We train pilots for crop spraying, and our schools need an eight-rotor training drone that carries a water tank, so it handles like a loaded sprayer without spraying anything. Expect 150 a year. It has to lift 10 kg: 5 litres of water plus two 2.5 kg practice bars, each with two M6 holes 150 mm apart. It should hover 12 minutes with all that on board, and full thrust should be at least 1.7 times full weight. It must run on the packs the schools already own: 12 cells, 44.4 V, 22 Ah, 172 × 218 × 75 mm, 6.1 kg.

It flies from practice pads 2.5 m square. Between sessions one person has to get it ready for a van load space 1.6 m wide, under a rack 700 mm up, without tools. Two people lift it in, so no more than 25 kg with the pack in and the tank empty. Instructors swap packs and refill water with the aircraft standing on the ground. Learners land hard: coming down flat at 1.2 m/s with everything on board must bend nothing. They also fly in light rain.

Parts and assembly should come in under €4,500. We have an ordinary machine and sheet-metal shop with finishing, printing and assembly, and the usual outside suppliers for mouldings, castings, extrusions, composites, rubber and circuit boards. Send me a layout with the numbers behind it, and tell me plainly where it's tight.

# The design

**What full weight asks for**

I budget 20.4 kg with the pack in and the tank empty. With 10 kg of payload that is 30.4 kg, or 298 N, so each rotor hovers at 37 N. The flat landing at 1.2 m/s brings ½ × 30.4 × 1.2² = 22 J, plus about 5 J as the weight sinks on its springs. Hover sizes the drives, full thrust the arms, and the landing sizes the legs and what hangs under the hub.

**Eight propellers on a 2.5 m pad**

I choose 23 in propellers (584 mm) on a 1,630 mm motor circle. Neighbouring motors stand 624 mm apart, which leaves 40 mm between discs, and the span is 2,214 mm. Bigger discs hover on less power, but 28 in ones with the same gap would span 2.67 m. 26 in ones would fit the pad, but fold to about 1.6 m and leave nothing in the van.

Each propeller sits directly on a bought 6215 outrunner. Hover takes about 1.0 N m against 1.3 N m rated; full thrust of 73 N takes 2.0 N m against a 2.2 N m peak. At 0.056 N m/A that peak is 39 A, so a 60 A speed controller suits. A screw under the motor's lower bearing holds the shaft against the propeller's pull.

**Getting 2.2 m into a 1.6 m van**

The arms have to fold. The joint is 440 mm above the ground and the motor is 543 mm beyond it. Folded down, the pod would hit the floor; folded up, it would stand about a metre high, under a 700 mm rack. So the arms swing sideways, all the same way round the hub, through 100°. Each motor ends 580 mm from the centre. That is 1.26 m over the pods and about 1.39 m over the propellers once they are turned in past each other.

Taking full thrust as 74 N to be safe, the joint sees 74 N × 0.543 m = 40 N m. A side latch would pull at one edge only. I use a union nut, M42 × 2, which pulls all round a flange on the arm and draws it onto a fork on the hub. Fork and knuckle are 7075; the nut is fluted 6061. A 6 mm spring pin in bronze bushes is the pivot, and its grip should hold a folded arm in place. An O-ring in the nut drags on the tube against shaking loose.

The arm is a 32 × 1.5 mm 7075 tube. At its inner screw holes the stress is 74 N × 496 mm / 916 mm³ = 40 MPa, which leaves room for knocks.

**A flat hub, for the price**

A moulded carbon hub would be lighter, but needs tooling and hand work that 150 a year and €4,500 don't carry. Carbon plate also costs more than aluminium, and the 25 kg limit doesn't demand it, though 12 minutes of hover may. The hub is therefore two routed 7075 plates, 3 mm below and 2 mm above, 50 mm apart. Eight milled 6061 brackets between them hold the arm roots, and two dowels aim each bracket. Phenolic panels close the sides.

**Water, bars and battery on one axis**

With pack and tank side by side, each would sit about 90 mm off centre, and draining 5 kg of water would shift the trim by 4.4 N m. I stack them instead. The pack lies on a deck hung 85 mm under the hub on six posts, and the tank stands in a cradle on four rods below. Deck and cradle are 2.5 mm 7075 sheet. The bars bolt to four holes in the cradle.

The deck would cover a filler in the tank's top. The filler therefore stands on a spout 156 mm from the centre, outside the deck's edge at 124 mm. The pack slides out above it on the same side, once its plug is drawn and three straps are undone.

**Legs that give**

Stiff legs would pass the landing straight to the pack. Two hoops of 16 × 3 mm 7075 tube act as springs, in rubber-lined saddles. At 500 MPa a leg takes 500 × 341 mm³ / 199 mm = 857 N, and the hoop has then given about 20 mm. Four legs absorb 4 × 857 × 0.020 / 2 = 34 J against the 27 J needed, or 29 J with the parts as drawn. A 1.5 mm wall would hold only 23 J and stay bent.

The 1.2 m/s landing uses about 18 mm and gives 760 N a leg, roughly 10 g. The drain tap's handle is 38 mm off the ground, and the skids can sag another 5 mm, so about 15 mm remains for the deck and cradle to bend.

A drifting landing pushes sideways too. If the rubber skids grip at 0.8, that is 0.8 × 4 × 760 = 2,430 N. About 18 of the 32 kg hang on the deck posts, which makes 1,370 N on the six, and 1,370 / 6 × 85 / 2 = 9.7 N m at each end of a post. An 8 mm post would see 206 MPa, and its M4 screw, drawn to 2.8 kN, would let it tip at 2.8 × 3.6 = 10 N m. That leaves nothing, and the pack could be crushed. So the posts are 12 mm with M5 screws: 59 MPa, and 4.5 × 5.6 = 25 N m before they tip. Diagonals would run into the leg saddles and get in the way of the straps.

The tank's four rods take the same push. About 11 kg hang on them, which makes 2,430 × 11 / 32 / 4 = 209 N a rod, and 209 × 224 / 2 = 23.4 N m at each end. In a 10 mm rod that is 254 MPa, about all that 6061 stands, and its M5 screw lets it tip at 4.5 × 5 = 22.5 N m. So the rods must become 14 mm with M6 screws: 90 MPa, and 6.3 × 7 = 44 N m before they tip, for 0.2 kg more.

**Rain and wiring**

The flight electronics sit under a dome on a foam gasket. The hub below it and the motor pods are drained, and the speed controllers are potted.

Hover draws 3,800 W / 44.4 V = 86 A. Main leads of 16 mm² run through an anti-spark plug to the power board, which needs heavy copper. Each arm's leads run inside the tube. The hinge has a 19 × 13 mm slot, which passes the 15.6 × 8.4 mm plug, and slack in the hub feeds the fold.

A short in one arm, or a dead power module, mustn't drop the aircraft. Each arm's socket therefore has a 40 A fuse under the power board. Full throttle takes 240 / 8 = 30 A an arm, so it holds, and on a short it opens well before the pack's 200 A. With that rotor dead, idling the opposite one too would leave two turning one way against four the other. They would hold the heading only up to 4 × 73 = 292 N, and the aircraft weighs 314 N. So the opposite one must keep pulling: with it at 60 N, its two neighbours at 30 N and the other four at 73 N, the thrust is balanced and comes to 412 N. That the flight controller shares it out so has to be tested. With some 25 mΩ in pack and leads a short draws about 2 kA, which the fuse must be able to break. The one drawn is rated for just that, so measure the resistance or choose a stronger fuse. The flight controller has two power modules, each on a fused outlet of its own.

**Making 150**

Pod bowls and cowls come to 1,200 a year each, enough for nylon injection moulds, so they have draft and even walls. The dome and the tank are one per aircraft: the dome is vacuum-formed ASA and the tank rotomoulded HDPE, both on cheap tools. Deck, cradle, rail and tray are flat laser-cut sheet. Posts, arm-root sleeves, collars and propeller caps are turned; brackets, mounts, saddles and tees are milled; hoops and rods are bent. Skids and brace are sawn tube. Motors, propellers, electronics, tank fittings and fasteners are bought.

**Building and servicing it**

Saddles, posts and arm roots go on the lower plate first, then the side panels, landing gear, deck and tank. The upper plate follows, and the power board drops through its hatch. Arms are pinned on and plugged in, then come avionics, dome, propellers and battery.

Four thumb screws free the dome. A broken arm is unplugged and unclipped in the hub, its pin driven out, and the arm drawn off with its leads.

**Check against the brief**

- Payload 10 kg: met on paper; the tank holds 4.8 L below its shoulders and the rest above and in the sump. Check by filling. The bars' holes match, 2 × 75 = 150 mm, but I need their outline, as screw heads stand close by.
- Hover 12 minutes: missed as drawn, and to be tested. 977 Wh × 0.8 / 3,800 W = 12.3 minutes at the budgeted 30.4 kg, but the parts as drawn are heavier, which leaves about 11 minutes. About 1.6 kg, plus the weight of wiring, collar catches and stouter rods, must come off to reach the budget; which parts can spare it has to be worked out.
- Thrust: likely met, to be measured. It is 8 × 73 / 298 = 1.96 times full weight at the budget, but 584 / 314 = 1.86 with the parts as drawn, and wiring, collar catches and stouter rods lower that further.
- Pad 2.5 m: met, 2,214 mm.
- Van: met, about 1.39 m wide with the propellers turned in, and 600 mm high.
- No tools, one person: met on paper. The arms must go round in three rounds of about 35°, which takes patience. Whether the pins' grip holds them still on the road is to be tested.
- 25 kg: likely met. The budget is 20.4 kg; the parts as drawn add up to about 22 kg, which leaves 3 kg for wiring, collar catches and stouter rods. Weigh the first one.
- Existing pack: met for size, with just under 4 mm between it and the screw heads above. I assume a QS12 plug, 25C cells and a 200 A fuse; please confirm all three.
- Pack swap and refill on the ground: met. The posts leave 208 mm for the 172 mm pack, and a hose has about 110 mm between filler and hub.
- Flat landing at 1.2 m/s: hoops met on paper, 34 J against 29 J, provided the tube's certificate shows 500 MPa yield; deck, cradle and the whole aircraft to be tested.
- Light rain: to be tested.
- €4,500: not costed, which must be done before release. Flat aluminium plates, cheap forming tools and bought drives serve it.

Weak spots: a landing on one skid has only half the spring, 17 J, so at 1.2 m/s the hoops may stay bent. Must they stand that too? Then they have to be stouter. A drifting landing strains the legs, and the thin deck and cradle where posts and rods are screwed on, which may need thicker sheet. All of this has to be worked out and tested. The tank's rods as drawn are too thin for a drift. At full thrust a joint stays shut only if its collar pulls with 40 N m / 20 mm = 2 kN. Measure whether a hand gives that; if not, the collar needs a bigger grip. The collars are only hand-tight, so each needs a check before flight, and a sprung catch to keep it from turning. How the catch lets go by hand, and clears the sliding collar and the folding arm, has to be worked out. Full throttle draws about 240 A through a 200 A slow fuse, fine for seconds only. If it blows the aircraft falls, so the flight controller must be set to cut full thrust back to four fifths after 5 seconds, and to hold it there for half a minute. That draws 240 × 0.8^1.5 = 172 A. Check the 5 seconds against the fuse's curve. The battery plug is the only hard isolator.

The model below has neither the catches, the stouter rods nor the weight saving yet. The catches and the rods must be in before release, and so must the saving unless you'd accept 11 minutes.

design.py (build123d, millimetres) builds the pieces and their assembly, and ends with product, the parts list, where each made piece names the folder of its shop programs. Its other words: bodies: what moves as one, the first standing still; joins: how the copies of a body hold; joints: a tree, each at 0 in the pose drawn; after: joints that move first; holds_by: the pair that keeps a setting, or hand, or load; stops: copies that meet at the end of a range; couples: gears, screws, belts and cables; cables: drawn only; order: each copy with the way it comes from, and how far; show: about six seconds of the product at work; along: threaded on before the wire is fixed; carries: the load of its use; yearly: how many are made in a year; spec: the ratings, loads, sizes and flows of such a product; drives: what moves each axis; tools: tool points with their payload; balances: it walks, flies, swims or balances. Part 1 of 3:

FILE: design.py
"""Eight-rotor training drone with folding arms and a water tank for ballast."""
import functools
import math

from build123d import *


# Layout
ARMS = 8
ARM_STEP = 360 / ARMS
ARM_ANGLES = [ARM_STEP * (k + 0.5) for k in range(ARMS)]
BLADE_ANGLES = [-13, -84, -6, 31, 17, -38, -48, 15]  # rotors 1, 3, 5 and 7 turn clockwise from above
MOTOR_R = 815
ARM_Z = 440

# Directions, threads and fits
FORE, AFT, LEFT, RIGHT, UP, DOWN = (1, 0, 0), (-1, 0, 0), (0, 1, 0), (0, -1, 0), (0, 0, 1), (0, 0, -1)
SIDES = (1, -1)
CORNERS = [(1, 1), (-1, 1), (-1, -1), (1, -1)]
ON_TOP = (Align.CENTER, Align.CENTER, Align.MIN)
BELOW = (Align.CENTER, Align.CENTER, Align.MAX)
PITCH = {3: 0.5, 4: 0.7, 5: 0.8, 6: 1}  # ISO 261 coarse
CLEAR = {3: 3.4, 4: 4.5, 5: 5.5, 6: 6.6}  # ISO 273 medium
TAP_DEPTH = 9
LEAD_IN = 0.4
GLUE_PLAY, TUBE_PLAY = 0.1, 0.3  # bond gaps on the diameter: between machined faces, and on raw tube
DRAFT = math.tan(math.radians(1))
DRILL_POINT = math.tan(math.radians(20))

# Hub plates and side panels
HUB_R = 184  # to the brackets' outer faces
HUB_FLAT = 50
HUB_GAP = 50
PLATE_T, ROOF_T = 3, 2
FLOOR_Z = ARM_Z - HUB_GAP / 2
BELLY_Z = FLOOR_Z - PLATE_T
CEILING_Z = FLOOR_Z + HUB_GAP
ROOF_Z = CEILING_Z + ROOF_T
WINDOW_R, WINDOW = 82, (50, 32, 8)  # fingers reach the arm plugs and their clips through these
HATCH_R = 74  # the power board lifts out through this
TRAY, TRAY_ARM_W = (66, 52, 6), 20  # bridges the hatch and carries the flight controller
PANEL_R, PANEL_W, PANEL_T, PANEL_PLAY = 173, 91, 2, 0.2
TAB_X, TAB_W, TAB_RELIEF_R = 22, 14, 1.2
PANEL_NOTCH = (14, 9)  # a drain, and the way in for the satellite antenna's plug
POST_D = 8
DOME_POST_R, INNER_POST_R = 120, 84
GROMMET_R, GROMMET_ANGLES = 154, (130, 140, -45)  # plus, minus and the lamp's lead; lugs and plug pass through
CLIP_R, CLIP_BOLT_Y = 100, 7  # strain relief of each arm's leads

# Dome
DOME_R, DOME_H, DOME_WALL = 168, 83, 2
DOME_SLOPE, DOME_CROWN_R, DOME_SHOULDER_R = 25, 700, 70
SEAT_H, SEAT_W, SEAT_SLOPE, SEAT_EDGE_R = 48, 28, 20, 5  # benches for the thumb screws and the stub antenna
GASKET_R, GASKET_T, GASKET_SQUEEZE = (161, 172), 8, 2.5  # closed-cell foam against rain; the hub below is drained
SEAL_T, SEAL_SQUEEZE, SCREW_SEAL, THUMB_L = 2, 0.4, (10, 4), 10  # rubber rings under the thumb screws and the filler cap
DOME_Z = ROOF_Z + GASKET_T - GASKET_SQUEEZE
DOME_POST_L = DOME_Z + SEAT_H - DOME_WALL - ROOF_Z

# Mast and aerials
MAST_X, MAST_D, MAST_L = 212, 6, 160
TONGUE_W = 28
FOOT_D, FOOT_H, FOOT_NECK_D, FOOT_BASE_H, FOOT_CONE_H, FOOT_SOCKET = 14, 30, 10, 10, 8, 14
FOOT_FLANGE_D, FOOT_FLANGE_H, FOOT_PCD, FOOT_BOLT_ANGLES = 26, 5, 20, (0, 105, 255)  # the foot goes on one way only
MAST_PIN, MAST_PIN_END = (2, 10), 4  # a cross pin at each end of the mast keeps the compass pointing forward
PUCK_D, PUCK_H, PUCK_SOCKET = 50, 16, 7
STUB_AT, STUB_D, STUB_L = (-34, -127), 8.2, 83
STUB_BASE = (11, 3)
WHIP_X, WHIP_L, WHIP_DROOP = 148, 92, 36

# Arm root
BRACKET_L, BRACKET_W = 36, 47
BRACKET_R = HUB_R - BRACKET_L / 2
BRACKET_BOLT_X, BRACKET_BOLT_Y = 11, 17.5
BRACKET_BOLTS = [(BRACKET_BOLT_X * i, BRACKET_BOLT_Y * j) for i, j in CORNERS]
BRACKET_DOWELS = [(0, BRACKET_BOLT_Y * s) for s in SIDES]  # aim the arm on the lower plate
DOWEL_D, DOWEL_L, DOWEL_OUT, DOWEL_PLAY = 3, 8, 2.5, 0.05  # ISO 2338
CLOCK_PIN = (3, 5)  # spring pins clock each round joint of an arm without play, so that its motor stands upright
SCALLOP_R, SCALLOP_DEPTH = 25, 3
SLEEVE_D, SLEEVE_WALL = 38, 2
FLARE_D, FLARE_L = 44, 36  # the sleeve widens to a shoulder on its bracket
SLEEVE_PIN_HOLE = 4.3
TUBE_D, TUBE_WALL = 32, 1.5

# Fold hinge, about the middle of its joint face. The arm swings sideways on an upright pin that lies inside the collar
HINGE_R, FOLD = 272, 100
FOLD_ROUND = 35  # the arms are folded in turn, so far at a time
FORK_L, KNUCKLE_L, FLANGE_D = 14, 12, 39.6
PIVOT_Y, PIVOT_D, PIVOT_L, PIVOT_GRIP = 11.5, 6, 24, 0.04  # a spring pin, 6.5 across when free: it presses on lugs and bushes
LUG_R, LUG_ROOM, LUGS_W, TONGUE_LUG_W = 6, 6.5, 25, 10
BUSH_D, BUSH_L, BUSH_FLANGE_D, BUSH_FLANGE_T, BUSH_PRESS, BUSH_LEAD_IN = 8, 4.8, 10, 1, 0.04, 0.3
FORK_GAP = TONGUE_LUG_W + 2 * BUSH_FLANGE_T + 0.1
RELIEF_Y, RELIEF_R = 4.5, 2.1
SPIGOT_L, FORK_BORE, KNUCKLE_BORE, FORK_SCREW_X = 45, 25, 21, -26
CABLE_SLOT, CABLE_SLOT_Y, CABLE_MOUTH = (19, 13), -2.5, 0.8  # passes the arm's plug; both mouths are chamfered
SLEEVE_L = HINGE_R - FORK_L - (HUB_R - BRACKET_L)

# Latch collar: a union nut on the arm, which draws the knuckle's flange onto the fork
COLLAR_D, COLLAR_L = 46, 29
LOCK_THREAD, LOCK_PITCH, LOCK_CORE, LOCK_DEPTH = 42, 2, 39.8, 17  # M42 x 2, ISO 261 fine
FORK_CREST, FORK_ROOT = 41.9, 39.2  # the thread's play comes off the fork, so that the anodised collar runs on by hand
LIP_L, LIP_BORE, LIP_BEVEL = 5, TUBE_D + 0.4, 2.5
FLUTES, FLUTE_D, FLUTE_DEPTH, FLUTE_L = 12, 8, 0.7, 19
RING_CORD, RING_GROOVE_D, RING_GROOVE_W = 1.5, 34.4, 2  # an O-ring 32 x 1.5 drags on the tube, so that the collar can't shake loose
COLLAR_TRAVEL, STOP_HEAD_D = 26, 7.6  # six turns off its thread, then along the tube to the screw heads
COLLAR_END, RING_X = KNUCKLE_L + LIP_L, KNUCKLE_L + LIP_L / 2
COLLAR_MOUTH, TUBE_SCREW_X = COLLAR_END - COLLAR_L, COLLAR_END + COLLAR_TRAVEL + STOP_HEAD_D / 2

# Motor mount, about the point where the motor's axis meets the arm's
CLAMP_FROM, CLAMP_TO, MOUNT_NOSE, MOUNT_W = -38, -15, 31, 48
MOUNT_TOP, MOUNT_UNDER, MOUNT_KEEL, MOUNT_CHEEK = 20, 12, -21, -19.5
MOUNT_SECTION = [(MOUNT_W / 2, MOUNT_TOP, 0), (-MOUNT_W / 2, MOUNT_TOP, 0), (-MOUNT_W / 2, MOUNT_UNDER, 0), (MOUNT_CHEEK, 4, 9), (MOUNT_CHEEK, -9, 12),
                 (-8, MOUNT_KEEL, 6), (9, MOUNT_KEEL, 6), (MOUNT_W / 2, -8, 0)]  # y, z, corner radius
MOUNT_CORNER_R, CLAMP_BORE, SLIT = 7, TUBE_D + 0.05, 1.5
PINCH_AT, PINCH_SEAT_D, PINCH_SEAT_Z = [(-30, 19.5), (-21, 19.5)], 6, -7
TWIST_X = (CLAMP_FROM + CLAMP_TO) / 2
MOTOR_PCD, MOTOR_SEAT_D, MOTOR_SEAT_Z, SHAFT_ROOM_D = 30, 8, 15, 16
PHASE_X, PHASE_Y, PHASE_NOTCH = -4, (-21, -23.6, -26.2), 8
TUBE_L = MOTOR_R + CLAMP_TO - HINGE_R - KNUCKLE_L

# Pod
POD_R, POD_WALL, POD_DEPTH, POD_BILGE_R, POD_DRAFT = 50, 2, 26, 18, 4
COWL_H, COWL_TOP_R, COWL_BULGE_R = 33, 38, 58
NECK = [(-38, 24), (-58, 18.5)]  # x, radius
NECK_BORE = TUBE_D + 0.3
RIB_SHARE = 0.6  # of the wall, for webs and wells
POD_SCREW_R, POD_SCREW_ANGLES = 40, (0, 105, 255)
WELL_D, WELL_SEAT_Z, BOSS_D, BOSS_PILOT, BOSS_HOLE, BOSS_CORE_D = 6.2, -3.5, 6, 1.5, (2.3, 10), 3.4
KEEL_WELL_D, DRAIN_D, VENTS_X, VENT = 8.5, 6, (10, 16, 22), (26, 3)
LAMP_ARM = 6

# Motor 6215 and speed controller
BELL_D, MOTOR_H, STATOR_D, STACK_Z, STACK_H, TEETH, MAGNETS = 69, 31, 62, 7.5, 15, 24, 28
SHAFT_D, BEARING_D, BEARING_W, BEARING_Z, RACE_D, TOWER_D = 10, 19, 5, (1, 18), 13, 24  # bearing 6800
YOKE_D, TOOTH_W, COIL, BASE_H, BELL_WEB = 39, 2.6, (9, 4.9, 19), 6.5, 6
ESC, ESC_X, ESC_BOLT_Y, ESC_GRIP = (28, 58, 13), 18, 19, 9

# Propeller 23 x 8.8 in: radius, chord, thickness, blade angle
BLADE = [(8, 26, 3.6, 0), (26, 28, 4.2, 5), (45, 35, 4.4, 18), (65, 46, 4.4, 23), (88, 52, 4.2, 21), (120, 50, 3.9, 16.5), (160, 43, 3.4, 13),
         (200, 35, 2.8, 10), (238, 26, 2.2, 8.5), (268, 18, 1.7, 7.5), (292, 9, 1.2, 7)]
AEROFOIL = [(0.04, 0.5), (0.14, 0.86), (0.32, 1), (0.55, 0.85), (0.8, 0.45)]  # share of the chord, share of the thickness
EDGE_LAND, BACK_SHARE, CONING = 0.6, 0.65, 1
CAMBER, CAMBER_RUN = 0.05, 70  # share of the chord, and the length from the root over which it grows
PROP_HUB_D, PROP_HUB_H, PROP_UNDER, PROP_PCD, PROP_BORE = 32, 4.2, 1.6, 20, SHAFT_D + 0.1
PROP_Z, CAP_Z = MOUNT_TOP + MOTOR_H + PROP_UNDER, MOUNT_TOP + MOTOR_H + PROP_HUB_H
CAP_D, CAP_T = 30, 2.5

# Landing gear
LEG_D, LEG_WALL, HOOP_WALL = 16, 1.5, 3  # the 7075 hoops are the springs: they take 1.4 m/s at full weight
HOOP_X, HOOP_R, HOOP_TOP = 127, 170, 375
SKID_Y, SKID_L = 245, 618
SHOE_D, SHOE_L, SHOE_END = 26, 140, 3
SHOE_BORE = LEG_D - 0.6  # stretched over the tube
SKID_Z = SHOE_D / 2
TEE_L, TEE_H, TEE_W, TEE_GAP, TEE_BOLT_Z, TEE_CORNER_R, TEE_BEVEL = 24, 36, 22, 6, 25, 6, 2  # two halves, drawn onto both tubes by two bolts
TEE_SEAT = LEG_D / 2
BEND_Y, BEND_Z = SKID_Y - HOOP_R, HOOP_TOP - HOOP_R
BRACE_ANGLE, BRACE_SAG = 15, 0.22  # up the bend; there a tee sits inside the centre line, and each half stands off as much
BRACE_L = 2 * (HOOP_X - TEE_SEAT)
SADDLE_Y, SADDLE_W, SADDLE_TOP_W, SADDLE_L, SADDLE_BOLTS = 46, 38, 28, 20, (-7.5, 7.5)
LINER_D, SADDLE_BORE = 22, 21.2  # squeezed rubber damps a landing, and lets the hoop bend between its saddles too
LEG_CAP_H, LEG_CAP_BOLTS = 14, (-14.5, 14.5)
SADDLE_H = BELLY_Z - HOOP_TOP

# Battery deck and tank cage
SHEET_T = 2.5
DECK_Z, DECK = 327, (234, 248, 22)  # top face; size and corner radius
DECK_POSTS, DECK_POST_D = [(110 * i, 64 * j) for i, j in CORNERS] + [(62 * i, -117) for i in SIDES], 12  # stout, with M5 screws, for landings that drift
DECK_WINDOWS, DECK_WINDOW = [(50 * i, 45 * j) for i, j in CORNERS], (50, 66, 10)
BATTERY, BATTERY_PAD, BATTERY_LEADS_X = (172, 218, 75), (166, 206, 4), -50
BATTERY_GROOVES, BATTERY_RIB_PITCH, BATTERY_GROOVE = 8, 20, (8, 1.5)  # upright ribs on the case's ends
STRAP_X, STRAP_Y, STRAP_W, STRAP_T = 40, 30, 20, 1.5  # two straps across the pack, and one along it that shuts its way out
STRAP_SLOT = (STRAP_W + 1, 4)
CRADLE_Z, CRADLE, CRADLE_HOLE = 101, (250, 250, 9), 140
BALLAST_HOLES = [(75 * i, 112 * j) for i, j in CORNERS]  # M6, for a 2.5 kg training weight under each side of the cradle
ROD_D, ROD_TOP, ROD_FOOT, ROD_LEAN, ROD_BEND_R = 10, 94, 116, 10, 40
ROD_H = DECK_Z - SHEET_T - CRADLE_Z
ROD_SLANT = ((ROD_FOOT - ROD_TOP) * math.sqrt(2) - 2 * ROD_BEND_R * (1 - math.cos(math.radians(ROD_LEAN)))) / math.sin(math.radians(ROD_LEAN))
ROD_END = (ROD_H - ROD_SLANT * math.cos(math.radians(ROD_LEAN))) / 2 - ROD_BEND_R * math.sin(math.radians(ROD_LEAN))
RAIL_EDGE, RAIL_CORNER_R, RAIL_PLAY, RAIL_POST, RAIL_POST_D, RAIL_POST_L, RAIL_POST_TAP = 6, 20, 1, 95, 14, 36, 11

# Tank, about the middle of its underside
TANK_W, TANK_H, TANK_WALL, TANK_CORNER_R, TANK_EDGE_R = 186, 219, 3, 46, 10
SHOULDER_Z, SHOULDER_R, CROWN_W, CROWN_CORNER_R = 160, 30, 76, 24
SUMP_R, SUMP_FLAT_R, SUMP_DEPTH = 66, 22, 14
BEAD_Z, BEAD_R, BEAD_DEPTH = 54, 8, 2  # a groove round the walls stiffens them
FILLER_Y, FILLER_Z, FILLER_TILT, FILLER_D = 156, 172, 15, 44  # the filler stands clear of the battery deck
SPOUT_FROM, SPOUT_W, SPOUT_DEPTH, SPOUT_FALL, SPOUT_EDGE_R, SPOUT_ROOT_R = 45, 80, 46, 20, 10, 4
TANK_PAD = (44, 36, 6)
CAP_SEAL = (49.6, 40.5)
OUTLET_D, OUTLET_DROP, TAP_X = 18, 22, 130
TAP_THREAD, TAP_PITCH, TAP_BORE, TAP_L, TAP_ENDS, TAP_AF, TAP_BALL, TAP_STEM, TAP_H = 13.157, 1.337, 8, 42, 9, 20, 11.2, 5, 27  # G1/4

# Electrics
BOARD_AF, BOARD_T, BOARD_LIFT, BOARD_BOLT_R, BOARD_HOLE = 124, 2, 10, 58, 3.2
BOARD_Z = FLOOR_Z + BOARD_LIFT
XT60, XT60_PITCH, SOCKET_R, PLUG_L, PLUG_IN = (18, 15.6, 8.4), 7.2, 47, 9, 7  # AMASS XT60; the socket's pins stand at SOCKET_R
XT60_WALL, PLUG_GRIP, PIN_HOLE = 1, 0.02, 2.7
SIGNAL_AT, SIGNAL_PLUG = (59, -12.5), (7, 5.8, 4.3)  # JST GH, beside each arm's socket
TERMINAL_W, TERMINAL_H, TERMINAL_THREAD, LUG_ANGLE = 13, 10, 9, 135
TERMINAL_PINS, TERMINAL_PIN, TERMINAL_HOLE = (2.54, 2.54, 5, 5), (1.12, 1.12, 3.5), 1.5  # the corners of the square pins bite into the plated holes
MAIN_PADS, HEADER_AT, OUTLET_AT, SPARE_OUTLET_AT = [(-8, 26), (-26, 8)], (-14, -14), (12, 29), (4, 36)
ARM_FUSE, FUSE_R = (6, 16, 6), 39  # under the board, one for each arm's socket
FLIGHT_CONTROLLER, DAMPER_T, MODULE_R = (55, 40, 17), 3, 125
POWER_MODULE, DATA_UNIT, RADIO, RECEIVER = (40, 50, 16), (52, 78, 17), (32, 56, 16), (26, 47, 14)

# Units tied to the landing gear
MAIN_PLUG, MAIN_PLUG_ANGLE = (14, 26, 26), 47
MAIN_PITCH, MAIN_BARRELS, MAIN_BARREL_L = 12, (10.5, 9), 14  # unequal barrels key the plug
BIGHT_AT, BIGHT_WAY, BIGHT_SPREAD = (-40, 200, 15), (-0.5, 1, -1), (10, 5, 0)  # slack in the battery's leads lets the plug come out with the pack strapped in
STATUS_LAMP, STATUS_LAMP_ANGLE = (24, 19, 30), 5
RECORDER, RECORDER_X = (50, 26, 10), 52

# Grommets, board spacers, cable clips, ties and lugs
TIE_W, TIE_T, TIE_HEAD = 3.6, 1.2, (4, 6, 6)
RUBBER_GROMMET_HOLE = 20  # hole in the panel
RUBBER_GROMMET_T = 3  # panel thickness
RUBBER_GROMMET_BORE = 15  # bore, for the cable
RUBBER_GROMMET_OD = 25  # flange diameter
RUBBER_GROMMET_F = 2  # flange thickness, each side
RUBBER_GROMMET_H = 7  # height over all
RUBBER_GROMMET_SKIN = 0  # skin that closes the bore at the outer face, 0 if open
HEXAGON_STANDOFF_M = 3  # thread, major diameter
HEXAGON_STANDOFF_L = 10  # length
HEXAGON_STANDOFF_AF = 5.5  # width across flats
HEXAGON_STANDOFF_DEPTH = 5.0  # thread depth from each end; half of L where it runs right through
STUB_SEAL_HOLE = 12  # hole in the panel
STUB_SEAL_T = 2  # panel thickness
STUB_SEAL_BORE = 8  # bore, for the cable
STUB_SEAL_OD = 16  # flange diameter
STUB_SEAL_F = 2  # flange thickness, each side
STUB_SEAL_H = 6  # height over all
STUB_SEAL_SKIN = 0  # skin that closes the bore at the outer face, 0 if open
P_CLIP_NYLON_D = 7  # diameter of the cable or bundle that it holds
P_CLIP_NYLON_W = 10  # width of the band
P_CLIP_NYLON_T = 1.2  # thickness of the band
P_CLIP_NYLON_BEND = 1  # inner radius of the upper leg's bend
P_CLIP_NYLON_HOLE = 4.4  # screw hole
P_CLIP_NYLON_HX = 11.5  # from the cable's axis to the screw
P_CLIP_NYLON_END = 16.5  # from the cable's axis to the legs' end
RING_TERMINAL_BARE_HOLE = 6.4  # hole in the palm
RING_TERMINAL_BARE_B = 12  # palm width
RING_TERMINAL_BARE_T = 2.0  # palm thickness
RING_TERMINAL_BARE_L = 30  # length overall
RING_TERMINAL_BARE_TUBE = 7.5  # tube diameter
RING_TERMINAL_BARE_INNER = 5.5  # tube bore
RING_TERMINAL_BARE_BARREL = 11  # tube length for the crimp


def polar(r, angle):
    return r * math.cos(math.radians(angle)), r * math.sin(math.radians(angle))


def on_each_arm(r, points):
    return [tuple(Vector(r + x, y).rotate(Axis.Z, a))[:2] for a in ARM_ANGLES for x, y in points]


DOME_POSTS = [polar(DOME_POST_R, 90 * k) for k in range(4)]
INNER_POSTS = [polar(INNER_POST_R, 45 + 90 * k) for k in range(4)]
BOARD_CORNERS = [polar(BOARD_AF / 2 / math.cos(math.pi / ARMS), ARM_STEP * k) for k in range(ARMS)]
BOARD_BOLTS = [polar(BOARD_BOLT_R, 90 * k) for k in range(4)]
MOTOR_BOLTS = [polar(MOTOR_PCD / 2, 45 + 90 * k) for k in range(4)]
PROP_BOLTS = [polar(PROP_PCD / 2, 45 + 90 * k) for k in range(4)]
POD_SCREWS = [polar(POD_SCREW_R, a) for a in POD_SCREW_ANGLES]
SADDLES = [(HOOP_X * i, SADDLE_Y * j) for i, j in CORNERS]
SADDLE_SCREWS, HOOP_SCREWS = ([(x + dx, y) for x, y in SADDLES for dx in bolts] for bolts in (SADDLE_BOLTS, LEG_CAP_BOLTS))
ESC_BOLTS = [(ESC_X, s * ESC_BOLT_Y) for s in SIDES]
FOOT_BOLTS = [polar(FOOT_PCD / 2, a) for a in FOOT_BOLT_ANGLES]
MAST_BOLTS = [(MAST_X + x, y) for x, y in FOOT_BOLTS]
ROD_TOPS, ROD_FEET, RAIL_POSTS = ([(a * i, a * j) for i, j in CORNERS] for a in (ROD_TOP, ROD_FOOT, RAIL_POST))
GROMMETS = [polar(GROMMET_R, a) for a in GROMMET_ANGLES]
ROOT_BOLTS, ROOT_DOWELS, CLIP_BOLTS = on_each_arm(BRACKET_R, BRACKET_BOLTS), on_each_arm(BRACKET_R, BRACKET_DOWELS), on_each_arm(CLIP_R, [(0, CLIP_BOLT_Y)])
LOWER_HOLES = {DOWEL_D + DOWEL_PLAY: ROOT_DOWELS, CLEAR[3]: BOARD_BOLTS + MAST_BOLTS, CLEAR[4]: ROOT_BOLTS + DOME_POSTS + INNER_POSTS + SADDLE_SCREWS, CLEAR[5]: DECK_POSTS, CLEAR[6]: [(WHIP_X, 0)],
               RUBBER_GROMMET_HOLE: GROMMETS}
UPPER_HOLES = {CLEAR[4]: ROOT_BOLTS + DOME_POSTS + INNER_POSTS, CLEAR[6]: [STUB_AT]}


# ---------------------------------------------------------------- shared features

def facing(at, out):
    """A place on a face, with z pointing out of it."""
    return Plane(at, z_dir=out).location


def drill(at, out, d, depth):
    with Locations(facing(at, out)):
        Cylinder(d / 2, depth, align=BELOW, mode=Mode.SUBTRACT)


def tap(at, out, size, depth=TAP_DEPTH):
    """A blind thread, drilled three pitches deeper."""
    drill(at, out, size, depth)
    drill(at, out, size - PITCH[size], depth + 3 * PITCH[size])


def rounded_outline(corners, plane=Plane.XY):
    """A polygon through (u, v, corner radius)."""
    with BuildSketch() as outline:
        with BuildLine():
            Polyline(*[c[:2] for c in corners], close=True)
        make_face()
        for u, v, r in corners:
            if r:
                fillet(outline.vertices().sort_by_distance((u, v, 0))[0], r)
    return plane * outline.sketch


def tube(d, wall, length):
    """Cut tube along x from the origin."""
    with BuildPart() as cut:
        with BuildSketch(Plane.YZ):
            Circle(d / 2)
            Circle(d / 2 - wall, mode=Mode.SUBTRACT)
        extrude(amount=length)
    return cut.part


def ring(outside, bore, width):
    with BuildPart() as part:
        Cylinder(outside / 2, width, align=ON_TOP)
        Hole(bore / 2)
    return part.part


def post(d, length, depth=TAP_DEPTH, size=4):
    """Round spacer, tapped in both ends."""
    with BuildPart() as spacer:
        Cylinder(d / 2, length, align=ON_TOP)
        chamfer(spacer.edges().filter_by(GeomType.CIRCLE), LEAD_IN)
        tap((0, 0, 0), DOWN, size, depth)
        tap((0, 0, length), UP, size, depth)
    return spacer.part


def pad(length, width, thickness):
    with BuildPart() as foam:
        with BuildSketch():
            RectangleRounded(length, width, 5)
        extrude(amount=thickness)
    return foam.part


# ---------------------------------------------------------------- hub

def hub_plate_outline(holes, tongue=False):
    with BuildSketch() as outline:
        Polygon(*[Vector(HUB_R, -s * HUB_FLAT / 2).rotate(Axis.Z, a) for a in ARM_ANGLES for s in SIDES], align=None)
        if tongue:
            with Locations((MAST_X / 2, 0)):
                SlotCenterToCenter(MAST_X, TONGUE_W)
        fillet(outline.vertices().filter_by(lambda v: v.X < MAST_X - 1), 6)
        with PolarLocations(PANEL_R + PANEL_T / 2, ARMS), Locations((0, TAB_X), (0, -TAB_X)):
            SlotCenterToCenter(TAB_W, PANEL_T + PANEL_PLAY, rotation=90, mode=Mode.SUBTRACT)
        for d, places in holes.items():
            with Locations(*places):
                Circle(d / 2, mode=Mode.SUBTRACT)
    return outline.sketch


def make_lower_plate():
    with BuildPart() as plate:
        extrude(hub_plate_outline(LOWER_HOLES, tongue=True), PLATE_T, dir=UP)
        with Locations(*CLIP_BOLTS):
            Hole(2)  # tapped M4
    return plate.part


def make_upper_plate():
    with BuildPart() as plate:
        extrude(hub_plate_outline(UPPER_HOLES), ROOF_T, dir=UP)
        with BuildSketch() as hatch:
            Circle(HATCH_R)
            with PolarLocations(WINDOW_R, ARMS, ARM_ANGLES[0]):
                RectangleRounded(*WINDOW)
            fillet(hatch.vertices().filter_by(lambda v: math.hypot(v.X, v.Y) < HATCH_R + 1 and abs(v.Y) > 1), 4)
        extrude(amount=ROOF_T, mode=Mode.SUBTRACT)
    return plate.part


def make_controller_tray():
    with BuildPart() as tray:
        with BuildSketch() as outline:
            Rectangle(*TRAY[:2])
            with PolarLocations(0, 2, 45, 180):
                SlotCenterToCenter(2 * INNER_POST_R, TRAY_ARM_W)
            fillet(outline.vertices().filter_by(lambda v: math.hypot(v.X, v.Y) < HATCH_R), TRAY[2])
            with Locations(*INNER_POSTS):
                Circle(CLEAR[4] / 2, mode=Mode.SUBTRACT)
        extrude(amount=SHEET_T)
    return tray.part


def make_side_panel():
    with BuildPart() as panel:
        with BuildSketch():
            Rectangle(PANEL_W, HUB_GAP - PANEL_PLAY)
            with Locations((TAB_X, 0), (-TAB_X, 0)):
                Rectangle(TAB_W, HUB_GAP + 2 * ROOF_T - PANEL_PLAY)
                with GridLocations(TAB_W + 2 * TAB_RELIEF_R, HUB_GAP - PANEL_PLAY, 2, 2):
                    Circle(TAB_RELIEF_R, mode=Mode.SUBTRACT)
            with Locations((0, -HUB_GAP / 2)):
                RectangleRounded(PANEL_NOTCH[0], 2 * PANEL_NOTCH[1], 3, mode=Mode.SUBTRACT)
        extrude(amount=PANEL_T)
    return panel.part


def make_hub_standoff():
    return post(POST_D, HUB_GAP)


def make_dome_post():
    return post(POST_D, DOME_POST_L)


def dome_bench(inset, wider):
    """The room over a bench, open toward +x; the one with the antenna is `wider` toward -y."""
    lean = math.radians(SEAT_SLOPE)
    width = SEAT_W + 2 * inset * (1 / math.cos(lean) - math.tan(lean))
    with BuildPart() as scoop:
        with BuildSketch(Plane.XY.offset(SEAT_H - inset)), Locations((DOME_R, -wider / 2)):
            RectangleRounded(2 * (DOME_R - DOME_POST_R) + width, width + wider, width / 2 - 1)
        extrude(amount=DOME_H - SEAT_H, taper=-SEAT_SLOPE)
        fillet(scoop.edges().group_by(Axis.Z)[0], 4 + inset)
    return scoop.part


def dome_body(inset=0.0, below=0.0):
    """The dome as a solid: a cone, a shoulder and a crown, with four benches. It runs on for `below` under the rim."""
    slope = math.radians(DOME_SLOPE)
    foot = DOME_R - inset / math.cos(slope) + below * math.tan(slope)
    high = DOME_H + below
    with BuildPart() as body:
        with BuildSketch(Plane.XZ) as half:
            Polygon((0, -below), (foot, -below), (foot - high * math.tan(slope), DOME_H), (0, DOME_H + 1), align=None)
            with Locations((0, DOME_H - DOME_CROWN_R)):
                Circle(DOME_CROWN_R - inset, mode=Mode.INTERSECT)
            fillet(half.vertices().filter_by(lambda v: v.X > 1 and v.Y > 1), DOME_SHOULDER_R - inset)
        revolve(half.sketch.rotate(Axis.Z, 45), Axis.Z)
        add([Rot(0, 0, 90 * k) * dome_bench(inset, wider) for k, wider in enumerate((0, 0, 0, -STUB_AT[0]))], mode=Mode.SUBTRACT)
        fillet(body.edges(Select.NEW), SEAT_EDGE_R - inset)
    return body.part


def make_dome():
    with BuildPart() as dome:
        add(dome_body())
        add(dome_body(DOME_WALL, 1), mode=Mode.SUBTRACT)
        for x, y in DOME_POSTS:
            drill((x, y, SEAT_H), UP, CLEAR[5], DOME_WALL)
        drill((*STUB_AT, SEAT_H), UP, STUB_SEAL_HOLE, DOME_WALL)
    return dome.part


def make_dome_gasket():
    with BuildPart() as gasket:
        with BuildSketch():
            Circle(GASKET_R[1])
            Circle(GASKET_R[0], mode=Mode.SUBTRACT)
        extrude(amount=GASKET_T)
    return gasket.part


def make_screw_seal():
    return ring(*SCREW_SEAL, SEAL_T)


FOOT_PROFILE = [(FOOT_NECK_D / 2 - LEAD_IN, FOOT_H), (FOOT_NECK_D / 2, FOOT_H - LEAD_IN), (FOOT_NECK_D / 2, FOOT_BASE_H + FOOT_CONE_H), (FOOT_D / 2, FOOT_BASE_H),
                (FOOT_D / 2, FOOT_FLANGE_H), (FOOT_FLANGE_D / 2, FOOT_FLANGE_H), (FOOT_FLANGE_D / 2, 0)]
FOOT_PIN_Z, MAST_PINS = FOOT_H - FOOT_SOCKET + MAST_PIN_END, (MAST_PIN_END, MAST_L - MAST_PIN_END)


def make_mast_foot():
    with BuildPart() as foot:
        with BuildSketch(Plane.XZ):
            Polygon((0, 0), *FOOT_PROFILE[::-1], (0, FOOT_H), align=None)
        revolve(axis=Axis.Z)
        drill((0, 0, FOOT_H), UP, MAST_D + GLUE_PLAY, FOOT_SOCKET)
        drill((0, FOOT_NECK_D / 2, FOOT_PIN_Z), LEFT, MAST_PIN[0], FOOT_NECK_D)
        with Locations(*FOOT_BOLTS):
            Hole(1.5)  # tapped M3
    return foot.part


def make_power_board():
    with BuildPart() as board:
        with BuildSketch():
            Polygon(*BOARD_CORNERS, align=None)
            with Locations(*BOARD_BOLTS):
                Circle(BOARD_HOLE / 2, mode=Mode.SUBTRACT)
            with Locations(*MAIN_PADS), GridLocations(*TERMINAL_PINS):
                Circle(TERMINAL_HOLE / 2, mode=Mode.SUBTRACT)
            with PolarLocations(SOCKET_R, ARMS, ARM_ANGLES[0]), GridLocations(1, XT60_PITCH, 1, 2):
                Circle(PIN_HOLE / 2, mode=Mode.SUBTRACT)
        extrude(amount=BOARD_T)
    return board.part


def make_mast():
    with BuildPart() as mast:
        Cylinder(MAST_D / 2, MAST_L, align=ON_TOP)
        for z in MAST_PINS:
            drill((0, MAST_D / 2, z), LEFT, MAST_PIN[0], MAST_D)
    return mast.part


# ---------------------------------------------------------------- arm root and fold hinge

def bracket_outline():
    with BuildSketch(Plane.YZ) as outline:
        RectangleRounded(BRACKET_W, HUB_GAP, 1.5)
        with Locations(*[(0, s * (HUB_GAP / 2 + SCALLOP_R - SCALLOP_DEPTH)) for s in SIDES]):
            Circle(SCALLOP_R, mode=Mode.SUBTRACT)
    return outline.sketch


def make_root_bracket():
    with BuildPart() as bracket:
        extrude(bracket_outline(), BRACKET_L / 2, both=True)
        drill((BRACKET_L / 2, 0, 0), FORE, SLEEVE_D + TUBE_PLAY, BRACKET_L)
        chamfer(bracket.edges(Select.LAST).filter_by(GeomType.CIRCLE), LEAD_IN)
        for s in SIDES:
            drill((0, s * BRACKET_W / 2, 0), (0, s, 0), 4, BRACKET_W / 2)  # tapped M4; the screw's tip pins the sleeve
            drill((0, 0, s * HUB_GAP / 2), (0, 0, s), CLOCK_PIN[0], HUB_GAP / 2)
            for x, y in BRACKET_BOLTS:
                tap((x, y, s * HUB_GAP / 2), (0, 0, s), 4)
        for x, y in BRACKET_DOWELS:
            drill((x, y, -HUB_GAP / 2), DOWN, DOWEL_D, DOWEL_L - DOWEL_OUT)
    return bracket.part


SLEEVE_SCREW_X = SLEEVE_L + FORK_L + FORK_SCREW_X


def make_root_sleeve():
    r, bore = SLEEVE_D / 2, SLEEVE_D / 2 - SLEEVE_WALL
    with BuildPart() as sleeve:
        with BuildSketch():
            Polygon((0, bore), (SLEEVE_L, bore), (SLEEVE_L, r), (BRACKET_L + FLARE_L, r), (BRACKET_L, FLARE_D / 2), (BRACKET_L, r), (LEAD_IN, r), (0, r - LEAD_IN), align=None)
        revolve(axis=Axis.X)
        for x, d in ((BRACKET_L / 2, SLEEVE_PIN_HOLE), (SLEEVE_SCREW_X, CLEAR[4])):
            drill((x, r, 0), LEFT, d, SLEEVE_D)
            drill((x, 0, r), UP, CLOCK_PIN[0], SLEEVE_D)
    return sleeve.part


FORK_SPIGOT_D = SLEEVE_D - 2 * SLEEVE_WALL - TUBE_PLAY
KNUCKLE_SPIGOT_D = TUBE_D - 2 * TUBE_WALL - TUBE_PLAY
THREAD_LEAD = (LOCK_THREAD - FLANGE_D) / 2
FORK_HEAD = [(0, FLANGE_D / 2), (THREAD_LEAD, LOCK_THREAD / 2), (FORK_L - THREAD_LEAD, LOCK_THREAD / 2), (FORK_L, FLANGE_D / 2)]  # behind the joint face, radius
KNUCKLE_HEAD = [(KNUCKLE_L - LEAD_IN, FLANGE_D / 2), (KNUCKLE_L, FLANGE_D / 2 - LEAD_IN)]


def cable_slot():
    with BuildSketch(Plane.YZ) as slot, Locations((CABLE_SLOT_Y, 0)):
        SlotOverall(*CABLE_SLOT, rotation=90)
    return slot.sketch


def lug_reliefs(width):
    """What is cut away above and below lugs that are `width` over all."""
    with BuildSketch(Plane.YZ) as reliefs, Locations(*[(RELIEF_Y + COLLAR_D / 2, s * (width + COLLAR_D) / 2) for s in SIDES]):
        RectangleRounded(COLLAR_D, COLLAR_D, RELIEF_R)
    return reliefs.sketch


def hinge_half(way, head, spigot_d, bore, lugs_w, screw_x):
    """A turned head whose spigot points `way` along the arm. Beyond the lugs it is mitred: the two mitres are the fold's stop."""
    shoulder = head[-1][0]
    end, r = shoulder + SPIGOT_L, spigot_d / 2
    section = [(-LUG_R, 0), (-LUG_R, FLANGE_D / 2), *head, (shoulder, r), (end - LEAD_IN, r), (end, r - LEAD_IN),
               (end, bore / 2 + CABLE_MOUTH), (end - CABLE_MOUTH, bore / 2), (shoulder, bore / 2), (shoulder - bore / 2 * DRILL_POINT, 0)]
    with BuildPart() as half:
        with BuildSketch():
            Polygon(*[(way * x, -y) for x, y in section], align=None)
        revolve(axis=Axis.X)
        with BuildSketch():
            Polygon(*[(0, PIVOT_Y), (0, -COLLAR_D), (way * end, -COLLAR_D), (way * end, PIVOT_Y + end / math.tan(math.radians(FOLD / 2)))][::way], align=None)
            with Locations((0, PIVOT_Y)):
                Circle(LUG_R)
        extrude(amount=COLLAR_D, both=True, mode=Mode.INTERSECT)
        extrude(cable_slot(), shoulder, both=True, mode=Mode.SUBTRACT)
        chamfer(half.faces().filter_by(Axis.X).sort_by(Axis.X)[::way][0].inner_wires()[0].edges(), CABLE_MOUTH)
        extrude(lug_reliefs(lugs_w), LUG_ROOM, both=True, mode=Mode.SUBTRACT)
        drill((screw_x, r, 0), LEFT, 4, spigot_d)  # tapped M4
        drill((screw_x, 0, r), UP, CLOCK_PIN[0], spigot_d)
    return half.part


def make_hinge_fork():
    with BuildPart() as fork:
        add(hinge_half(-1, FORK_HEAD, FORK_SPIGOT_D, FORK_BORE, LUGS_W, FORK_SCREW_X))
        with Locations((0, COLLAR_D / 2, 0)):
            Box(2 * LUG_ROOM, COLLAR_D, FORK_GAP, mode=Mode.SUBTRACT)
        with Locations((0, PIVOT_Y, LUGS_W / 2)):
            CounterSinkHole(PIVOT_D / 2, PIVOT_D / 2 + BUSH_LEAD_IN, counter_sink_angle=90)
    return fork.part


def make_hinge_knuckle():
    with BuildPart() as knuckle:
        add(hinge_half(1, KNUCKLE_HEAD, KNUCKLE_SPIGOT_D, KNUCKLE_BORE, TONGUE_LUG_W, TUBE_SCREW_X))
        drill((0, PIVOT_Y, TONGUE_LUG_W / 2), UP, BUSH_D, TONGUE_LUG_W)
    return knuckle.part


def make_pivot_bush():
    with BuildPart() as bush:
        Cylinder(BUSH_FLANGE_D / 2, BUSH_FLANGE_T, align=ON_TOP)
        Cylinder((BUSH_D + BUSH_PRESS) / 2, BUSH_L, align=BELOW)
        Hole(PIVOT_D / 2)
        chamfer(bush.edges().group_by(Axis.Z)[0] + bush.edges().group_by(Axis.Z)[-1], BUSH_LEAD_IN)
    return bush.part


FLUTE_AT = [polar((COLLAR_D + FLUTE_D) / 2 - FLUTE_DEPTH, 360 / FLUTES * (k + 0.5)) for k in range(FLUTES)]


def make_latch_collar():
    r, lip, thread_end = COLLAR_D / 2, LIP_BORE / 2, COLLAR_MOUTH + LOCK_DEPTH
    with BuildPart() as collar:
        with BuildSketch():
            Polygon((COLLAR_MOUTH, LOCK_THREAD / 2), (thread_end, LOCK_THREAD / 2), (thread_end, LOCK_CORE / 2), (KNUCKLE_L, LOCK_CORE / 2), (KNUCKLE_L, lip), (COLLAR_END - LEAD_IN, lip),
                    (COLLAR_END, lip + LEAD_IN), (COLLAR_END, r - LIP_BEVEL), (COLLAR_END - LIP_BEVEL, r), (COLLAR_MOUTH + LEAD_IN, r), (COLLAR_MOUTH, r - LEAD_IN), align=None)
            with Locations((RING_X, 0)):
                Rectangle(RING_GROOVE_W, RING_GROOVE_D, mode=Mode.SUBTRACT)
        revolve(axis=Axis.X)
        for y, z in FLUTE_AT:
            drill((COLLAR_END, y, z), FORE, FLUTE_D, FLUTE_L)
    return collar.part


def make_collar_ring():
    with BuildPart() as o_ring:
        Torus((TUBE_D + RING_CORD) / 2, RING_CORD / 2)
    return o_ring.part


# ---------------------------------------------------------------- arm and pod

TUBE_HOLES = (TUBE_SCREW_X - KNUCKLE_L, TUBE_L + TWIST_X - CLAMP_TO)  # at the knuckle, at the motor mount


def make_arm_tube():
    r, (inner, outer) = TUBE_D / 2, TUBE_HOLES
    with BuildPart() as arm:
        add(tube(TUBE_D, TUBE_WALL, TUBE_L))
        drill((inner, r, 0), LEFT, CLEAR[4], TUBE_D)
        drill((inner, 0, r), UP, CLOCK_PIN[0], TUBE_D)
        drill((outer, 0, -r), DOWN, CLEAR[4], r)
        drill((outer, -r, 0), RIGHT, CLOCK_PIN[0], r)
    return arm.part


def mount_plan():
    with BuildSketch() as plan, Locations(((CLAMP_FROM + MOUNT_NOSE) / 2, 0)):
        RectangleRounded(MOUNT_NOSE - CLAMP_FROM, MOUNT_W, MOUNT_CORNER_R)
    return plan.sketch


def make_motor_mount():
    clamp_l, high = CLAMP_TO - CLAMP_FROM, MOUNT_TOP - MOUNT_KEEL
    with BuildPart() as mount:
        extrude(rounded_outline(MOUNT_SECTION, Plane.YZ.offset(CLAMP_FROM)), clamp_l, dir=FORE)
        with Locations(((CLAMP_TO + MOUNT_NOSE) / 2, 0, MOUNT_UNDER)):
            Box(MOUNT_NOSE - CLAMP_TO, MOUNT_W, MOUNT_TOP - MOUNT_UNDER, align=ON_TOP)
        extrude(mount_plan(), high, both=True, mode=Mode.INTERSECT)
        drill((CLAMP_FROM, 0, 0), AFT, CLAMP_BORE, clamp_l)
        chamfer(mount.faces().sort_by(Axis.X)[0].inner_wires()[0].edges(), LEAD_IN)
        with Locations((TWIST_X, MOUNT_W / 2, 0)):
            Box(clamp_l, MOUNT_W / 2, SLIT, mode=Mode.SUBTRACT)
        for x, y in PINCH_AT:
            drill((x, y, MOUNT_KEEL), DOWN, PINCH_SEAT_D, PINCH_SEAT_Z - MOUNT_KEEL)
            drill((x, y, PINCH_SEAT_Z), DOWN, CLEAR[3], -PINCH_SEAT_Z)
            tap((x, y, SLIT / 2), DOWN, 3)
        for x, y in MOTOR_BOLTS:
            drill((x, y, MOUNT_UNDER), DOWN, MOTOR_SEAT_D, MOTOR_SEAT_Z - MOUNT_UNDER)
            drill((x, y, MOUNT_UNDER), DOWN, CLEAR[4], high)
        for x, y in ESC_BOLTS:
            drill((x, y, MOUNT_UNDER), DOWN, 3, high)  # tapped M3
        drill((0, 0, MOUNT_UNDER), DOWN, SHAFT_ROOM_D, high)
        drill((TWIST_X, 0, MOUNT_KEEL), DOWN, 4, -MOUNT_KEEL)  # tapped M4
        drill((TWIST_X, MOUNT_CHEEK, 0), RIGHT, *CLOCK_PIN)
        with BuildSketch(), Locations((PHASE_X, PHASE_Y[2])):
            SlotCenterToCenter(PHASE_NOTCH, PHASE_NOTCH, rotation=90)
        extrude(amount=MOUNT_TOP, mode=Mode.SUBTRACT)
    return mount.part


def pod_neck(inset):
    (x0, r0), (x1, r1) = NECK
    with BuildSketch() as half:
        Polygon((x0, 0), (x0, r0 - inset), (x1 + inset + 2 * DRAFT * r1, r1 - inset), (x1 + inset, 0), align=None)
    return half.sketch


def bowl_body(inset=0.0):
    r, deep = POD_R - inset, POD_DEPTH - inset
    with BuildPart() as body:
        revolve(rounded_outline([(0, 0, 0), (0, -deep, 0), (r - deep * math.tan(math.radians(POD_DRAFT)), -deep, POD_BILGE_R - inset), (r, 0, 0)], Plane.YZ), Axis.Z)
        revolve(pod_neck(inset), -Axis.X, 180)
    return body.part


def cowl_body(inset=0.0):
    with BuildSketch(Plane.YZ) as half:
        with BuildLine():
            Polyline((COWL_TOP_R - inset, COWL_H), (0, COWL_H), (0, 0), (POD_R - inset, 0))
            RadiusArc((COWL_TOP_R - inset, COWL_H), (POD_R - inset, 0), COWL_BULGE_R)
        make_face()
    with BuildPart() as body:
        revolve(half.sketch, Axis.Z)
        revolve(pod_neck(inset), Axis.X, 180)
    return body.part


def bowl_wells(grow=0.0):
    """The wells that the screw heads sit in, open to the underside."""
    with BuildPart() as wells:
        for places, d, top in ((POD_SCREWS, WELL_D, WELL_SEAT_Z), ([(TWIST_X, 0)], KEEL_WELL_D, MOUNT_KEEL - POD_WALL)):
            with Locations(*[(x, y, top + grow) for x, y in places]):
                Cone(d / 2 + RIB_SHARE * grow + POD_DEPTH * DRAFT, d / 2 + RIB_SHARE * grow, POD_DEPTH, align=BELOW)
    return wells.part


def boss_webs(start, way):
    """Webs that tie the screw bosses to the pod's wall."""
    with BuildPart() as webs:
        for angle in POD_SCREW_ANGLES:
            with BuildSketch(Plane.XY.offset(start)) as web, PolarLocations((POD_SCREW_R + POD_R) / 2, 1, angle):
                Rectangle(POD_R - POD_SCREW_R, RIB_SHARE * POD_WALL)
            extrude(web.sketch, way * COWL_H, taper=-0.5)
    return webs.part


def make_pod_bowl():
    with BuildPart() as bosses:
        add(bowl_wells(POD_WALL))
        add(boss_webs(-POD_WALL, -1))
        with Locations(*POD_SCREWS):
            Cylinder(WELL_D / 2 + RIB_SHARE * POD_WALL, BOSS_PILOT, align=BELOW)
            Cylinder(BOSS_D / 2 + 0.15, BOSS_PILOT, align=BELOW, mode=Mode.SUBTRACT)
    with BuildPart() as room:
        add(bowl_body(POD_WALL))
        add(bosses.part, mode=Mode.SUBTRACT)
    with BuildPart() as bowl:
        add(bowl_body())
        add(room.part, mode=Mode.SUBTRACT)
        add(bowl_wells(), mode=Mode.SUBTRACT)
        drill((NECK[1][0], 0, 0), AFT, NECK_BORE, 2 * POD_WALL)
        for x, y in POD_SCREWS:
            drill((x, y, WELL_SEAT_Z), DOWN, CLEAR[3], POD_WALL)
        drill((TWIST_X, 0, MOUNT_KEEL), UP, CLEAR[4], POD_WALL)
        with BuildSketch(Plane.XY.offset(-POD_DEPTH)):
            Circle(DRAIN_D / 2)
            with Locations(*[(x, 0) for x in VENTS_X]):
                SlotOverall(*VENT, rotation=90)
        extrude(amount=POD_WALL, mode=Mode.SUBTRACT)
    return bowl.part


def boss_cores(grow=0.0):
    """The cowl's bosses are hollow above the screws."""
    with BuildPart() as cores, Locations(*[(x, y, BOSS_HOLE[1] - BOSS_PILOT) for x, y in POD_SCREWS]):
        Cone(BOSS_CORE_D / 2 + grow, BOSS_CORE_D / 2 + grow + COWL_H * DRAFT, COWL_H, align=ON_TOP)
    return cores.part


def make_pod_cowl():
    with BuildPart() as room:
        add(cowl_body(POD_WALL))
        with Locations(*[(x, y, -BOSS_PILOT) for x, y in POD_SCREWS]):
            Cone(BOSS_D / 2, BOSS_D / 2 + COWL_H * DRAFT, COWL_H + 2 * BOSS_PILOT, align=ON_TOP, mode=Mode.SUBTRACT)
        add(boss_webs(1, 1), mode=Mode.SUBTRACT)
    with BuildPart() as cowl:
        add(cowl_body())
        add(room.part, mode=Mode.SUBTRACT)
        drill((NECK[1][0], 0, 0), AFT, NECK_BORE, 2 * POD_WALL)
        with Locations(*[(x, y, -BOSS_PILOT) for x, y in POD_SCREWS]):
            Cylinder(BOSS_D / 2, BOSS_PILOT, align=ON_TOP)
            Cone(BOSS_HOLE[0] / 2 + 0.05, BOSS_HOLE[0] / 2 - 0.05, BOSS_HOLE[1], align=ON_TOP, mode=Mode.SUBTRACT)
        add(boss_cores(), mode=Mode.SUBTRACT)
    return cowl.part


def blade_rise(r):
    """The blades are coned up from their second section on."""
    return max(r - BLADE[1][0], 0) * math.tan(math.radians(CONING))


def mean_line(r, chord, angle, along):
    """A point of a section's arched mean line, `along` the chord from the leading edge. The root, under the cap, is flat."""
    wide, rise = polar(chord, angle)
    arch = 4 * CAMBER * chord * along * (1 - along) * min((r - BLADE[0][0]) / CAMBER_RUN, 1)
    return Vector(r, wide * (0.5 - along), rise * (0.5 - along) + arch + blade_rise(r))


def blade_section(r, chord, thickness, angle):
    """One aerofoil across the blade, its leading edge toward +y and up."""

    def point(along, lift):
        return mean_line(r, chord, angle, along) + Vector(0, 0, lift)

    with BuildLine() as section:
        for side, share in ((1, BACK_SHARE), (-1, 1 - BACK_SHARE)):
            Spline(*[point(u, side * (EDGE_LAND / 2 + share * t * (thickness - EDGE_LAND))) for u, t in [(0, 0), *AEROFOIL, (1, 0)]])
        for u in (0, 1):
            Line(point(u, EDGE_LAND / 2), point(u, -EDGE_LAND / 2))
    return Face(section.wire())


@functools.cache
def make_propeller_ccw():
    with BuildPart() as blade:
        loft([blade_section(*row) for row in BLADE])
    with BuildPart() as propeller:
        with BuildSketch(Plane.YZ):
            bore, rim, top = PROP_BORE / 2, PROP_HUB_D / 2, PROP_HUB_H - PROP_UNDER
            Polygon((bore, -PROP_UNDER), (rim - PROP_HUB_H * DRAFT, -PROP_UNDER), (rim, 0), (rim - PROP_HUB_H * DRAFT, top), (bore, top), align=None)
        revolve(axis=Axis.Z)
        with PolarLocations(0, 2):
            add(blade.part)
        with Locations(*PROP_BOLTS):
            Hole(CLEAR[3] / 2)
    return propeller.part


def make_propeller_cw():
    with BuildPart() as propeller:
        add(make_propeller_ccw())
        mirror(about=Plane.XZ, mode=Mode.REPLACE)
    return propeller.part


def make_propeller_cap():
    with BuildPart() as cap:
        Cylinder(CAP_D / 2, CAP_T, align=ON_TOP)
        chamfer(cap.edges().group_by(Axis.Z)[-1], 2 * LEAD_IN)
        with Locations(*PROP_BOLTS):
            Hole(CLEAR[3] / 2)
    return cap.part


# ---------------------------------------------------------------- landing gear

def on_bend(side, angle, inset=0.0):
    """A plane on a hoop's centre line, `angle` up its bend: z along the tube and upward, x along the aircraft."""
    y, z = polar(HOOP_R - inset, angle)
    return Plane((0, side * (BEND_Y + y), BEND_Z + z), x_dir=FORE, z_dir=(0, -side * z, y))


BRACE_PLANE = on_bend(-1, BRACE_ANGLE, BRACE_SAG)
HOOP_HOLES = [*[((0, s * SKID_Y, SKID_Z + TEE_BOLT_Z), (0, s, 0), CLEAR[4]) for s in SIDES],
              (BRACE_PLANE.origin, -BRACE_PLANE.y_dir, CLEAR[4])]  # point on the centre line, way out, diameter


def make_leg_hoop():
    foot = SKID_Z + TEE_SEAT
    with BuildPart() as hoop:
        with BuildLine(Plane.YZ):
            FilletPolyline((-SKID_Y, foot), (-SKID_Y, HOOP_TOP), (SKID_Y, HOOP_TOP), (SKID_Y, foot), radius=HOOP_R)
        with BuildSketch(Plane((0, -SKID_Y, foot))):
            Circle(LEG_D / 2)
            Circle(LEG_D / 2 - HOOP_WALL, mode=Mode.SUBTRACT)
        sweep()
        for at, out, d in HOOP_HOLES:
            drill(Vector(at) + Vector(out) * LEG_D, out, d, 2 * LEG_D)
    return hoop.part

def saddle_outline():
    with BuildSketch(Plane.XZ) as outline:
        half = [(SADDLE_W / 2, 0, 1), (SADDLE_W / 2, LEG_CAP_H, 10), (SADDLE_TOP_W / 2, SADDLE_H, 1)]
        add(rounded_outline(half + [(-x, z, r) for x, z, r in half[::-1]]))
        Circle(SADDLE_BORE / 2, mode=Mode.SUBTRACT)
    return outline.sketch


def make_leg_saddle():
    with BuildPart() as saddle:
        extrude(saddle_outline(), SADDLE_L / 2, both=True)
        for x in SADDLE_BOLTS:
            tap((x, 0, SADDLE_H), UP, 4)
        for x in LEG_CAP_BOLTS:
            tap((x, 0, 0), DOWN, 4)
    return saddle.part


def leg_cap_outline():
    with BuildSketch(Plane.XZ) as outline:
        RectangleRounded(SADDLE_W, LEG_CAP_H, 1, align=(Align.CENTER, Align.MAX))
        Circle(SADDLE_BORE / 2, mode=Mode.SUBTRACT)
    return outline.sketch


def make_leg_cap():
    with BuildPart() as cap:
        extrude(leg_cap_outline(), SADDLE_L / 2, both=True)
        for x in LEG_CAP_BOLTS:
            drill((x, 0, 0), UP, CLEAR[4], LEG_CAP_H)
    return cap.part


def make_saddle_liner():
    return tube(LINER_D, (LINER_D - SHOE_BORE) / 2, SADDLE_L)


def tee_outline():
    """No wider than the tubes, so that nothing hard stands out under a skid."""
    r = LEG_D / 2
    half = [(TEE_L / 2, -r, 0), (TEE_L / 2, r, 0), (r, r + TEE_CORNER_R, TEE_CORNER_R), (r, TEE_H, 0)]
    return rounded_outline(half + [(-x, z, corner) for x, z, corner in half[::-1]], Plane.XZ.offset(-TEE_GAP / 2))


def make_tee():
    with BuildPart() as tee:
        extrude(tee_outline(), (TEE_W - TEE_GAP) / 2, dir=LEFT)
        chamfer(tee.faces().sort_by(Axis.Y)[-1].edges(), TEE_BEVEL)
        drill((TEE_L / 2, 0, 0), FORE, LEG_D, TEE_L)
        drill((0, 0, TEE_H), UP, LEG_D, TEE_H)
        for z in (0, TEE_BOLT_Z):
            drill((0, TEE_W / 2, z), LEFT, CLEAR[4], TEE_W)
    return tee.part


SKID_HOLES = [SKID_L / 2 + s * HOOP_X for s in SIDES]
BRACE_HOLES = [BRACE_L / 2 + s * (HOOP_X - TEE_BOLT_Z) for s in SIDES]


def make_skid():
    with BuildPart() as skid:
        add(tube(LEG_D, LEG_WALL, SKID_L))
        for x in SKID_HOLES:
            drill((x, LEG_D / 2, 0), LEFT, CLEAR[4], LEG_D)
    return skid.part


def make_brace():
    with BuildPart() as brace:
        add(tube(LEG_D, LEG_WALL, BRACE_L))
        for x in BRACE_HOLES:
            drill((x, LEG_D / 2, 0), LEFT, CLEAR[4], LEG_D)
    return brace.part


def make_skid_sleeve():
    with BuildPart() as sleeve:
        Cylinder(SHOE_D / 2, SHOE_L, align=BELOW)
        fillet(sleeve.edges().group_by(Axis.Z)[-1], SHOE_END)
        chamfer(sleeve.edges().group_by(Axis.Z)[0], 1)
        drill((0, 0, -SHOE_L), DOWN, SHOE_BORE, SHOE_L - SHOE_END)
    return sleeve.part


# ---------------------------------------------------------------- battery deck, cage and tank

def make_deck_post():
    return post(DECK_POST_D, BELLY_Z - DECK_Z, size=5)


def make_battery_deck():
    with BuildPart() as deck:
        with BuildSketch():
            RectangleRounded(*DECK)
            with Locations(*DECK_WINDOWS):
                RectangleRounded(*DECK_WINDOW, mode=Mode.SUBTRACT)
            with GridLocations(BATTERY[0] + STRAP_T, 2 * STRAP_Y, 2, 2):
                SlotOverall(*STRAP_SLOT, rotation=90, mode=Mode.SUBTRACT)
            with Locations((STRAP_X, 0)), GridLocations(1, BATTERY[1] + STRAP_T, 1, 2):
                SlotOverall(*STRAP_SLOT, mode=Mode.SUBTRACT)
            with Locations(*DECK_POSTS, *ROD_TOPS):
                Circle(CLEAR[5] / 2, mode=Mode.SUBTRACT)
        extrude(amount=SHEET_T)
    return deck.part


def make_battery_pad():
    return pad(*BATTERY_PAD)


def make_tank_pad():
    return pad(*TANK_PAD)


def make_damping_pad():
    return pad(*FLIGHT_CONTROLLER[:2], DAMPER_T)


ROD_SHIFT = (ROD_FOOT - ROD_TOP) * math.sqrt(2)


def make_hanger_rod():
    knee = ROD_END + ROD_BEND_R * math.tan(math.radians(ROD_LEAN / 2))
    with BuildPart() as rod:
        with BuildLine(Plane.XZ):
            FilletPolyline((0, 0), (0, knee), (-ROD_SHIFT, ROD_H - knee), (-ROD_SHIFT, ROD_H), radius=ROD_BEND_R)
        with BuildSketch():
            Circle(ROD_D / 2)
        sweep()
        tap((0, 0, 0), DOWN, 5)
        tap((-ROD_SHIFT, 0, ROD_H), UP, 5)
    return rod.part


def make_cradle():
    with BuildPart() as cradle:
        with BuildSketch():
            RectangleRounded(*CRADLE)
            Circle(CRADLE_HOLE / 2, mode=Mode.SUBTRACT)
            with PolarLocations((CRADLE_HOLE + CRADLE[0]) / 4, 4):
                SlotOverall(CRADLE[0] / 2, 16, rotation=90, mode=Mode.SUBTRACT)
            with Locations(*RAIL_POSTS):
                Circle(CLEAR[4] / 2, mode=Mode.SUBTRACT)
            with Locations(*ROD_FEET):
                Circle(CLEAR[5] / 2, mode=Mode.SUBTRACT)
            with Locations(*BALLAST_HOLES):
                Circle(CLEAR[6] / 2, mode=Mode.SUBTRACT)
        extrude(amount=SHEET_T)
    return cradle.part


def make_tank_rail():
    outside, inside = 2 * (RAIL_POST + RAIL_EDGE), TANK_W + 2 * RAIL_PLAY
    with BuildPart() as rail:
        with BuildSketch():
            RectangleRounded(outside, outside, RAIL_EDGE)
            RectangleRounded(inside, inside, RAIL_CORNER_R, mode=Mode.SUBTRACT)
            with Locations(*RAIL_POSTS):
                Circle(CLEAR[4] / 2, mode=Mode.SUBTRACT)
        extrude(amount=SHEET_T)
    return rail.part


def make_rail_post():
    return post(RAIL_POST_D, RAIL_POST_L, RAIL_POST_TAP)


FILLER = Plane(Location((0, FILLER_Y, FILLER_Z), (-FILLER_TILT, 0, 0)))
SPOUT_FLOOR = Plane(Location((0, FILLER_Y, FILLER_Z - SPOUT_DEPTH), (SPOUT_FALL, 0, 0)))
